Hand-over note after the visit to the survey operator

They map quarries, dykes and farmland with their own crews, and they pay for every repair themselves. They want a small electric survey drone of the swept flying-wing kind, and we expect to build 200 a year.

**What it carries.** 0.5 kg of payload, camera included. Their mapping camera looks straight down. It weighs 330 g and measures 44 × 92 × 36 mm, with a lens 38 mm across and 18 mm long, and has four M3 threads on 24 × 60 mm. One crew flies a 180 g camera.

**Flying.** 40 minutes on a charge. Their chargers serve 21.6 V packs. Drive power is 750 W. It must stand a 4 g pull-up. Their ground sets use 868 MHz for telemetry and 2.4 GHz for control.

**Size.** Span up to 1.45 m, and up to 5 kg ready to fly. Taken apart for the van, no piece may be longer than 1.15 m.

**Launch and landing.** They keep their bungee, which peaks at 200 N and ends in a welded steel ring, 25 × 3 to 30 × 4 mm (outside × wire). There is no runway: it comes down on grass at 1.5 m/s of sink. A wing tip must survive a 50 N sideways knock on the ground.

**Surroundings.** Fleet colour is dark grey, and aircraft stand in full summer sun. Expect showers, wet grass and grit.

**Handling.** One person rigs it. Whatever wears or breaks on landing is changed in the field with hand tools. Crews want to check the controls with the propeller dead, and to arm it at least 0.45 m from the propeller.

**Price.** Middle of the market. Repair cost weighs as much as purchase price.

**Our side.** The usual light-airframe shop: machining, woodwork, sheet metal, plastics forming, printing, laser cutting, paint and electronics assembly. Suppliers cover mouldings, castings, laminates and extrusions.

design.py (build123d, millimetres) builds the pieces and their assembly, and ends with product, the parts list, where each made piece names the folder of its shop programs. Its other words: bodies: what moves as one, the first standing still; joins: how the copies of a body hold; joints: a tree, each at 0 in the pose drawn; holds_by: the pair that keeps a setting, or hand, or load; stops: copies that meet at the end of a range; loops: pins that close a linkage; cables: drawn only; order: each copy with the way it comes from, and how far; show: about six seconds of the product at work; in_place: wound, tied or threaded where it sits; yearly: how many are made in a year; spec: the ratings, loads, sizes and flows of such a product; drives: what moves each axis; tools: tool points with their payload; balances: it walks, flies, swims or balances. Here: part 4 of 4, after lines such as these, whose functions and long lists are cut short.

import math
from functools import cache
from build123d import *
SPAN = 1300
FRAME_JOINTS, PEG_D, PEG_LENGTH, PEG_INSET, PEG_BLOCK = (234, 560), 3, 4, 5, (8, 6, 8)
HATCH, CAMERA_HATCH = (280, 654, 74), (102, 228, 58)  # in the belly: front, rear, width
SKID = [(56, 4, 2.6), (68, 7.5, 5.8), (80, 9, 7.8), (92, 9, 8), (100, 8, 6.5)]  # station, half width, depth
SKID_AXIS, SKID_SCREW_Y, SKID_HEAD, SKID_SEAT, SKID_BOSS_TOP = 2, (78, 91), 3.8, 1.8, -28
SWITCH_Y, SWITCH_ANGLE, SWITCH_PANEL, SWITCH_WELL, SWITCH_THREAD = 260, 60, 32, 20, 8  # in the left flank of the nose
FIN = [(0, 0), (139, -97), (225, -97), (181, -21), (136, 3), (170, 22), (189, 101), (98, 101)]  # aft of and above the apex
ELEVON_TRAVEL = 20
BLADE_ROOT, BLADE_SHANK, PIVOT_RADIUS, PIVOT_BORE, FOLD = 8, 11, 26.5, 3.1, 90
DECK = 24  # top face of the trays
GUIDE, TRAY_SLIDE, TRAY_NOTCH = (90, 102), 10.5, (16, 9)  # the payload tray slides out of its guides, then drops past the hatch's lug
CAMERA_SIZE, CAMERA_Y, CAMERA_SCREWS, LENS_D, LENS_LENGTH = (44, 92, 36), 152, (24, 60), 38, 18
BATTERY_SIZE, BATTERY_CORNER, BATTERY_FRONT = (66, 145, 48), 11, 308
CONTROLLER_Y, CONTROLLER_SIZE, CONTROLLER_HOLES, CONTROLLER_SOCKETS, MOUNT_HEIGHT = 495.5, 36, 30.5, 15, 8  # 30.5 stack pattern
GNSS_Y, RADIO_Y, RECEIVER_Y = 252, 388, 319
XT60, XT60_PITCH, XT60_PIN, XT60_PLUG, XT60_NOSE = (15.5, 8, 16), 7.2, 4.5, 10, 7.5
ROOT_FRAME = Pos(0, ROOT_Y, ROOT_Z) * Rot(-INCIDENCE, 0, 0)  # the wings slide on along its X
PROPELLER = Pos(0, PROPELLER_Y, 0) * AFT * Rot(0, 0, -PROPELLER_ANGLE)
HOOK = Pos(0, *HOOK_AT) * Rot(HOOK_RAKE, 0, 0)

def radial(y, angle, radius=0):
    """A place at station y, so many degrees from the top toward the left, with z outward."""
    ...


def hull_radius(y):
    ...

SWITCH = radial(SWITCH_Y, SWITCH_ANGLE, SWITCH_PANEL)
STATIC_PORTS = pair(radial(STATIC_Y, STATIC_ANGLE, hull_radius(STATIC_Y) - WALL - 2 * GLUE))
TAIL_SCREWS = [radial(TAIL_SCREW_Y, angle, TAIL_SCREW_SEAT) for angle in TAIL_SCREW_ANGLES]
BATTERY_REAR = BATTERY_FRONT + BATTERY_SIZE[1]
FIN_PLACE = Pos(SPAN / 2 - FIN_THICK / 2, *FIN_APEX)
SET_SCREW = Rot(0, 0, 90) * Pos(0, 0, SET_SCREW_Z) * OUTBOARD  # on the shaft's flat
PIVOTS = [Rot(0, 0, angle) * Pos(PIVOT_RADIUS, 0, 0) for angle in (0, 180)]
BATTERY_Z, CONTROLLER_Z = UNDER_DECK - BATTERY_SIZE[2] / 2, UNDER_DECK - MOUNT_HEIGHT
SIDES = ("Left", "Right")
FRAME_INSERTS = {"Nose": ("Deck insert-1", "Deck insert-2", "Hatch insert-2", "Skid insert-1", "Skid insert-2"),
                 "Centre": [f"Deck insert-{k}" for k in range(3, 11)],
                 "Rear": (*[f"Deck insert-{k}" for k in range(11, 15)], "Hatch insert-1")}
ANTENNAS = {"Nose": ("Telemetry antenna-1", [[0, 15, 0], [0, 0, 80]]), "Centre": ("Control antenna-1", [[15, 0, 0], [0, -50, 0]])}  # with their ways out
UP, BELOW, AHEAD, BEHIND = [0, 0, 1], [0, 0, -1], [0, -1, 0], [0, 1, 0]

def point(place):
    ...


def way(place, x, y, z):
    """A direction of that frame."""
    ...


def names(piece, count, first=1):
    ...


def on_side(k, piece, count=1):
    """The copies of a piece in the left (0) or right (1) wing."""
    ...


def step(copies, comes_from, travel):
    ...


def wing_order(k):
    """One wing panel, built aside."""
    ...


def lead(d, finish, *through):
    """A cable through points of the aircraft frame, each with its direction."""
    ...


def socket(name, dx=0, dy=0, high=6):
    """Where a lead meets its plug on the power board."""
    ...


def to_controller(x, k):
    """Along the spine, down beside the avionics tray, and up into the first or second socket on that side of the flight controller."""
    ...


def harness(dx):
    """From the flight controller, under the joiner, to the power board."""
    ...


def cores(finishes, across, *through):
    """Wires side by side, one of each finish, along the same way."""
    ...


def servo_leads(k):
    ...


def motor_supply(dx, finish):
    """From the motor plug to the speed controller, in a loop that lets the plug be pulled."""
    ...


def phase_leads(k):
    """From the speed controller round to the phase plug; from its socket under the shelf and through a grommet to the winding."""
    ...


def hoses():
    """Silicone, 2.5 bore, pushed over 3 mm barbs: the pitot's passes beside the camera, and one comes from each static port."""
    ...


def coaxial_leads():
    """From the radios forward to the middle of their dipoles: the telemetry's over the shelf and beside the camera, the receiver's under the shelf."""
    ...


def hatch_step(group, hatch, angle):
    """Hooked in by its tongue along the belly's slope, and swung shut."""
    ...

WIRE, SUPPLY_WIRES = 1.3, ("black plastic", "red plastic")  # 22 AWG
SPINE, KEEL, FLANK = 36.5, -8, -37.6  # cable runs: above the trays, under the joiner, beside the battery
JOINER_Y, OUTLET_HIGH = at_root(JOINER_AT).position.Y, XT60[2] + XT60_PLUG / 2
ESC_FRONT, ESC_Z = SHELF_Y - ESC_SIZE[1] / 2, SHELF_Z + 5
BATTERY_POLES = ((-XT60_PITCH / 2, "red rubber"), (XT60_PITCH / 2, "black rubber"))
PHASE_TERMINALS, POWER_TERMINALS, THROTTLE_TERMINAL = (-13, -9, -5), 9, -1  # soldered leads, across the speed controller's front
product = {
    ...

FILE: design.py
    # Main rail: battery, 21.6 V, 31 A peak; 12 AWG pair to the battery socket (the main disconnect), through four switching
    #   transistors, the shunt and a fast 60 A fuse to the motor socket; 12 AWG pair to the 60 A speed controller; three phases by a keyed
    #   plug to the motor, which is sensorless and brakes through them. That fuse runs at half its rating, and holds the unlimited 50 A too.
    #   A short opens it long before the pack's protection trips, and the converters branch off ahead of it on a 3 A fuse of their own,
    #   so after a fault of the motor the aircraft still glides under control.
    # Servo rail: step-down converter on the power board, 7.4 V, 3 A (4 A peak), on whenever the battery is in; a three-core 22 AWG lead
    #   to each root socket, and from each root plug to the plug on its servo, whose driver and encoder are its own.
    # Logic rail: step-down converter on the power board, 5 V, 3 A; the ten-core harness takes it to the flight controller and
    #   brings back throttle and servo pulses. The controller feeds and reads satellite receiver, air-data sensor, both radios and camera.
    #   A coaxial lead runs from each radio to its antenna.
    # Stop: the arming switch, 550 ahead of the propeller and lit while it is on, has a three-core lead. When it is open the transistors
    #   cut the speed controller's supply and the throttle pulse is gated. The elevons stay alive, for checks on the ground with the
    #   propeller dead and for the glide if that contact fails; pulling the battery's plug cuts every drive.
    # The small plugs on the boards, the hoses' laps over their barbs and the slack that lets each tray down to its hatch are not drawn
    "cables": [
        *[lead(4, finish, ((socket("battery", dx)[0], BATTERY_REAR, KEEL - 4), BEHIND), ((socket("battery", dx)[0], JOINER_Y, KEEL), BEHIND),
               (socket("battery", dx, -XT60[1] / 2, OUTLET_HIGH), BEHIND)) for dx, finish in BATTERY_POLES],
        *[motor_supply(dx, finish) for dx, finish in BATTERY_POLES],
        *phase_leads(0), *phase_leads(1), *phase_leads(2),
        lead(2, "white plastic", ((THROTTLE_TERMINAL, ESC_FRONT, ESC_Z), AHEAD), (socket("throttle", 3, 10, 18), AHEAD), (socket("throttle"), UP)),
        *cores((*SUPPLY_WIRES, "green plastic"), (0, 0.3, 1), ((SWITCH * Pos(0, 0, -13)).position, way(SWITCH, 0, 0, -1)), ((10, SWITCH_Y + 10, 3), BEHIND),
               ((-FLANK, BATTERY_FRONT - 8, -2), BEHIND), ((-FLANK, BATTERY_REAR, -2), BEHIND), ((-FLANK, CONTROLLER_Y + 10, KEEL - 2), BEHIND),
               ((28, FRAME_JOINTS[1], KEEL - 5), (-0.5, 1, 0)), (socket("arming", 4, -15, 30), (-0.4, 1, 0.4)), (socket("arming"), UP)),
        *servo_leads(0), *servo_leads(1),
        *cores(SUPPLY_WIRES, (1, 0, 0), *harness(-2)), lead(3, "grey plastic", *harness(2)),
        lead(2, "black plastic", ((0, GNSS_Y + 16, DECK + 3), BEHIND), ((-2, BATTERY_FRONT - 5, SPINE), BEHIND), *to_controller(-2, 1)),
        lead(2, "black plastic", ((0, GNSS_Y + 13, DECK - 5), BEHIND), ((1, HATCH[0] + 5, DECK + 2), (0, 1, 0.8)), ((2, BATTERY_FRONT, SPINE), BEHIND),
             *to_controller(2, 1)),
        lead(2, "black plastic", ((0, RADIO_Y + 25, DECK + 4.5), BEHIND), *to_controller(5.5, 0)),
        lead(1.5, "black plastic", ((3, RECEIVER_Y + 10.5, DECK + 3.5), BEHIND), ((-5.5, RADIO_Y - 26, SPINE), BEHIND), *to_controller(-5.5, 0)),
        *cores((*SUPPLY_WIRES, "white plastic"), (0, 0.3, 1), ((0, CAMERA_Y + 49, 0), BEHIND), ((-8, FRAME_JOINTS[0] + 8, KEEL), (-0.3, 1, 0)),
               ((FLANK, BATTERY_FRONT - 12, -2), BEHIND), ((FLANK, BATTERY_REAR, -2), BEHIND), ((-21, CONTROLLER_Y - 19, KEEL), (1, 0, 0)),
               ((-5, CONTROLLER_Y - CONTROLLER_SOCKETS, CONTROLLER_Z - 6), UP)),
        *hoses(), *coaxial_leads(),
    ],
    "order": [
        *wing_order(0), *wing_order(1),
        {"group": "payload", "steps": [{"put": ["Payload tray-1"]}, step("Camera-1", BELOW, 20), step("Trim weight-1", UP, 10),
                                       step(names("Camera screw", 4), UP, 15)]},
        {"group": "air data", "steps": [{"put": ["Airspeed sensor-1"]}, step("Static tee-1", BELOW, 15)]},
        {"group": "battery deck", "steps": [{"put": ["Battery tray-1"]}, step(names("Battery stop", 2), BELOW, 10),
                                            step(["Telemetry radio-1", "Control receiver-1"], UP, 15)]},
        {"group": "avionics", "steps": [{"put": ["Avionics tray-1"]}, step(names("Soft mount", 4), BELOW, 15), step(names("Mount nut", 4), UP, 15),
                                        step("Flight controller-1", BELOW, 15), step(names("Controller screw", 4), BELOW, 15)]},
        {"group": "power", "steps": [{"put": ["Power board-1"]}, step(["Battery socket-1", "Motor socket-1"], BELOW, 10)]},
        {"group": "hatch", "steps": [{"put": ["Hatch-1"]}, step("Belly strip-1", BELOW, 10)]},
        {"group": "camera hatch", "steps": [{"put": ["Camera hatch-1"]}, step("Camera window-1", BELOW, 15)]},
        {"group": "propeller", "steps": [{"put": ["Hub-1"]}, step(names("Blade", 2), BEHIND, 30),
                                         *[step(f"{piece}-{k + 1}", way(PROPELLER * place, 0, y, 0), 25)
                                           for k, place in enumerate(PIVOTS) for piece, y in (("Pivot screw", 1), ("Pivot nut", -1))]]},
        *[{"group": f"{frame} frame", "steps": [{"put": [f"{frame} frame-1"]}, step(list(inserts), BELOW, 8),
                                                *[{"put": [foil], "path": path} for name, (foil, path) in ANTENNAS.items() if name == frame],
                                                *[step(names("Wing insert", 2), way(ROOT_FRAME, 0, 0, -1), 10),
                                                  step("Launch pin-1", way(HOOK, 0, 0, -1), 30)] * (frame == "Centre")]}
          for frame, inserts in FRAME_INSERTS.items()],
        {"group": "frames", "steps": [{"put": ["@Centre frame"]}, step("@Nose frame", AHEAD, 10), step("@Rear frame", BEHIND, 10)]},
        {"group": "motor", "steps": [{"put": ["Firewall-1"]}, step(names("Grommet", 3), BEHIND, 10),
                                     step(["Motor stator-1", "Motor rotor-1", *names("Bearing outer ring", 2), *names("Bearing inner ring", 2)], BEHIND, 20),
                                     step(names("Motor screw", 4), AHEAD, 20)]},
        *[{"group": f"{side} socket", "steps": [{"put": [f"Root socket-{k + 1}"]}, step(f"Socket collar-{k + 1}", [1 - 2 * k, 0, 0], 10)]}
          for k, side in enumerate(SIDES)],
        {"put": ["Lower shell-1"]},
        step("@frames", UP, 100), step("Upper shell-1", UP, 60), step("Tail hood-1", UP, 10), step("Centre sleeve-1", [1, 0, 0], 120),
        *[step(copy, [1 - 2 * k, 0, 0], 40) for k, side in enumerate(SIDES)
          for copy in (f"{side} front fairing-1", f"{side} rear fairing-1", on_side(k, "Keeper insert", 2), f"@{side} socket",
                       f"Socket keeper-{k + 1}", on_side(k, "Keeper screw", 2))],
        step("Pitot tube-1", AHEAD, 80), step("Nose skid-1", BELOW, 10), step(names("Skid screw", 2), BELOW, 15),
        # The airframe is closed: what follows is fitted, and changed, from outside or through a hatch.
        *[{"put": [f"Static port-{k + 1}"], "path": [[24 * v for v in way(port, 0, 0, -1)], [0, -20, 0], [0, 0, -60]]} for k, port in enumerate(STATIC_PORTS)],
        {"put": ["Phase socket-1"], "path": [[0, 25, 0], [3, 0, 5], [0, 80, 0]]}, step("@motor", BEHIND, 20),
        *[step(f"Tail screw-{k + 1}", way(place, 0, 0, 1), 15) for k, place in enumerate(TAIL_SCREWS)],
        {"put": ["Arming switch-1"], "path": [[11 * v for v in way(SWITCH, 0, 0, -1)], [0, 60, 0], [0, 0, -70]]},
        step("Switch nut-1", way(SWITCH, 0, 0, 1), 20),
        {"put": ["Satellite receiver-1"], "path": [[0, 0, 1], [0, 75, 0], [0, 0, -90]]},
        {"put": ["@air data"], "path": [[0, 0, -4], [0, 75, 0], [0, 0, -80]]},
        {"put": ["Speed controller-1"], "path": [[0, -80, 0], [0, 0, -70]]}, {"put": ["Cable tie-1"], "in_place": "tied"},
        {"put": ["Phase plug-1"], "path": [[0, -32, 0], [0, 0, -50]]},
        {"put": ["@payload"], "path": [[0, TRAY_SLIDE, 0], [0, 0, -90]]},
        step("@battery deck", BELOW, 90), step("@avionics", BELOW, 90), step(names("Tray screw", 10), BELOW, 80),
        step("@power", BELOW, 90), step(names("Board screw", 4), BELOW, 80), step("Motor plug-1", BELOW, 70),
        step("Joiner-1", [1, 0, 0], 350),
        step("@Left wing", [1, 0, 0], 240), step("@Right wing", [-1, 0, 0], 240),
        step(names("Wing screw", 2), way(ROOT_FRAME, 0, 0, -1), 70),
        step("Battery-1", BELOW, 80), {"put": names("Battery strap", 2), "in_place": "tied"}, step("Power plug-1", BELOW, 70),
        hatch_step("@hatch", HATCH, -5), hatch_step("@camera hatch", CAMERA_HATCH, -8), step(names("Hatch screw", 2), BELOW, 15),
        step("@propeller", BEHIND, 50), step("Hub washer-1", BEHIND, 20), step("Hub nut-1", BEHIND, 20),
        step("Set screw-1", way(PROPELLER * SET_SCREW, 0, 0, 1), 40),
        step("Spinner-1", BEHIND, 20), step("Spinner screw-1", BEHIND, 70),
    ],
    "show": [
        {"move": {"left elevon": ELEVON_TRAVEL, "right elevon": ELEVON_TRAVEL, "propeller": 720}, "seconds": 1.2, "steady": True},
        {"move": {"left elevon": -ELEVON_TRAVEL, "right elevon": -ELEVON_TRAVEL, "propeller": 1620}, "seconds": 1, "steady": True},
        {"move": {"left elevon": ELEVON_TRAVEL, "right elevon": -ELEVON_TRAVEL, "propeller": 2520}, "seconds": 1, "steady": True},
        {"move": {"left elevon": -ELEVON_TRAVEL, "right elevon": ELEVON_TRAVEL, "propeller": 3420}, "seconds": 1, "steady": True},
        {"move": {"left elevon": 0, "right elevon": 0, "propeller": 3600}, "seconds": 0.8},
        {"move": {"upper blade fold": FOLD, "lower blade fold": FOLD}, "seconds": 1},
    ],
    "spec": {"size": [SPAN, 903, None], "grams": 3500, "volts": 21.6, "watts": 750,
             "loads": [*[{"joint": f"{side.lower()} elevon", "newtons": 10} for side in SIDES],  # air load at full travel and 30 m/s, rounded up
                       {"on": "Left fin-1", "newtons": 50, "way": [-1, 0, 0], "at": point(FIN_PLACE * Pos(0, FIN[1][0] + 5, FIN[1][1] + 3))},
                       {"on": "Launch pin-1", "newtons": 200, "way": [0, -0.95, -0.31], "at": point(HOOK * Pos(0, 0, 9.5))},
                       # touchdown at 1.5 m/s of sink: 350 N, and half as much of friction
                       {"on": "Nose skid-1", "newtons": 390, "way": [0, 0.45, 0.89],
                        "at": point(radial(SKID[3][0] + 4, 180, hull_radius(SKID[3][0]) + SKID[3][2] - SKID_AXIS))}]},
}
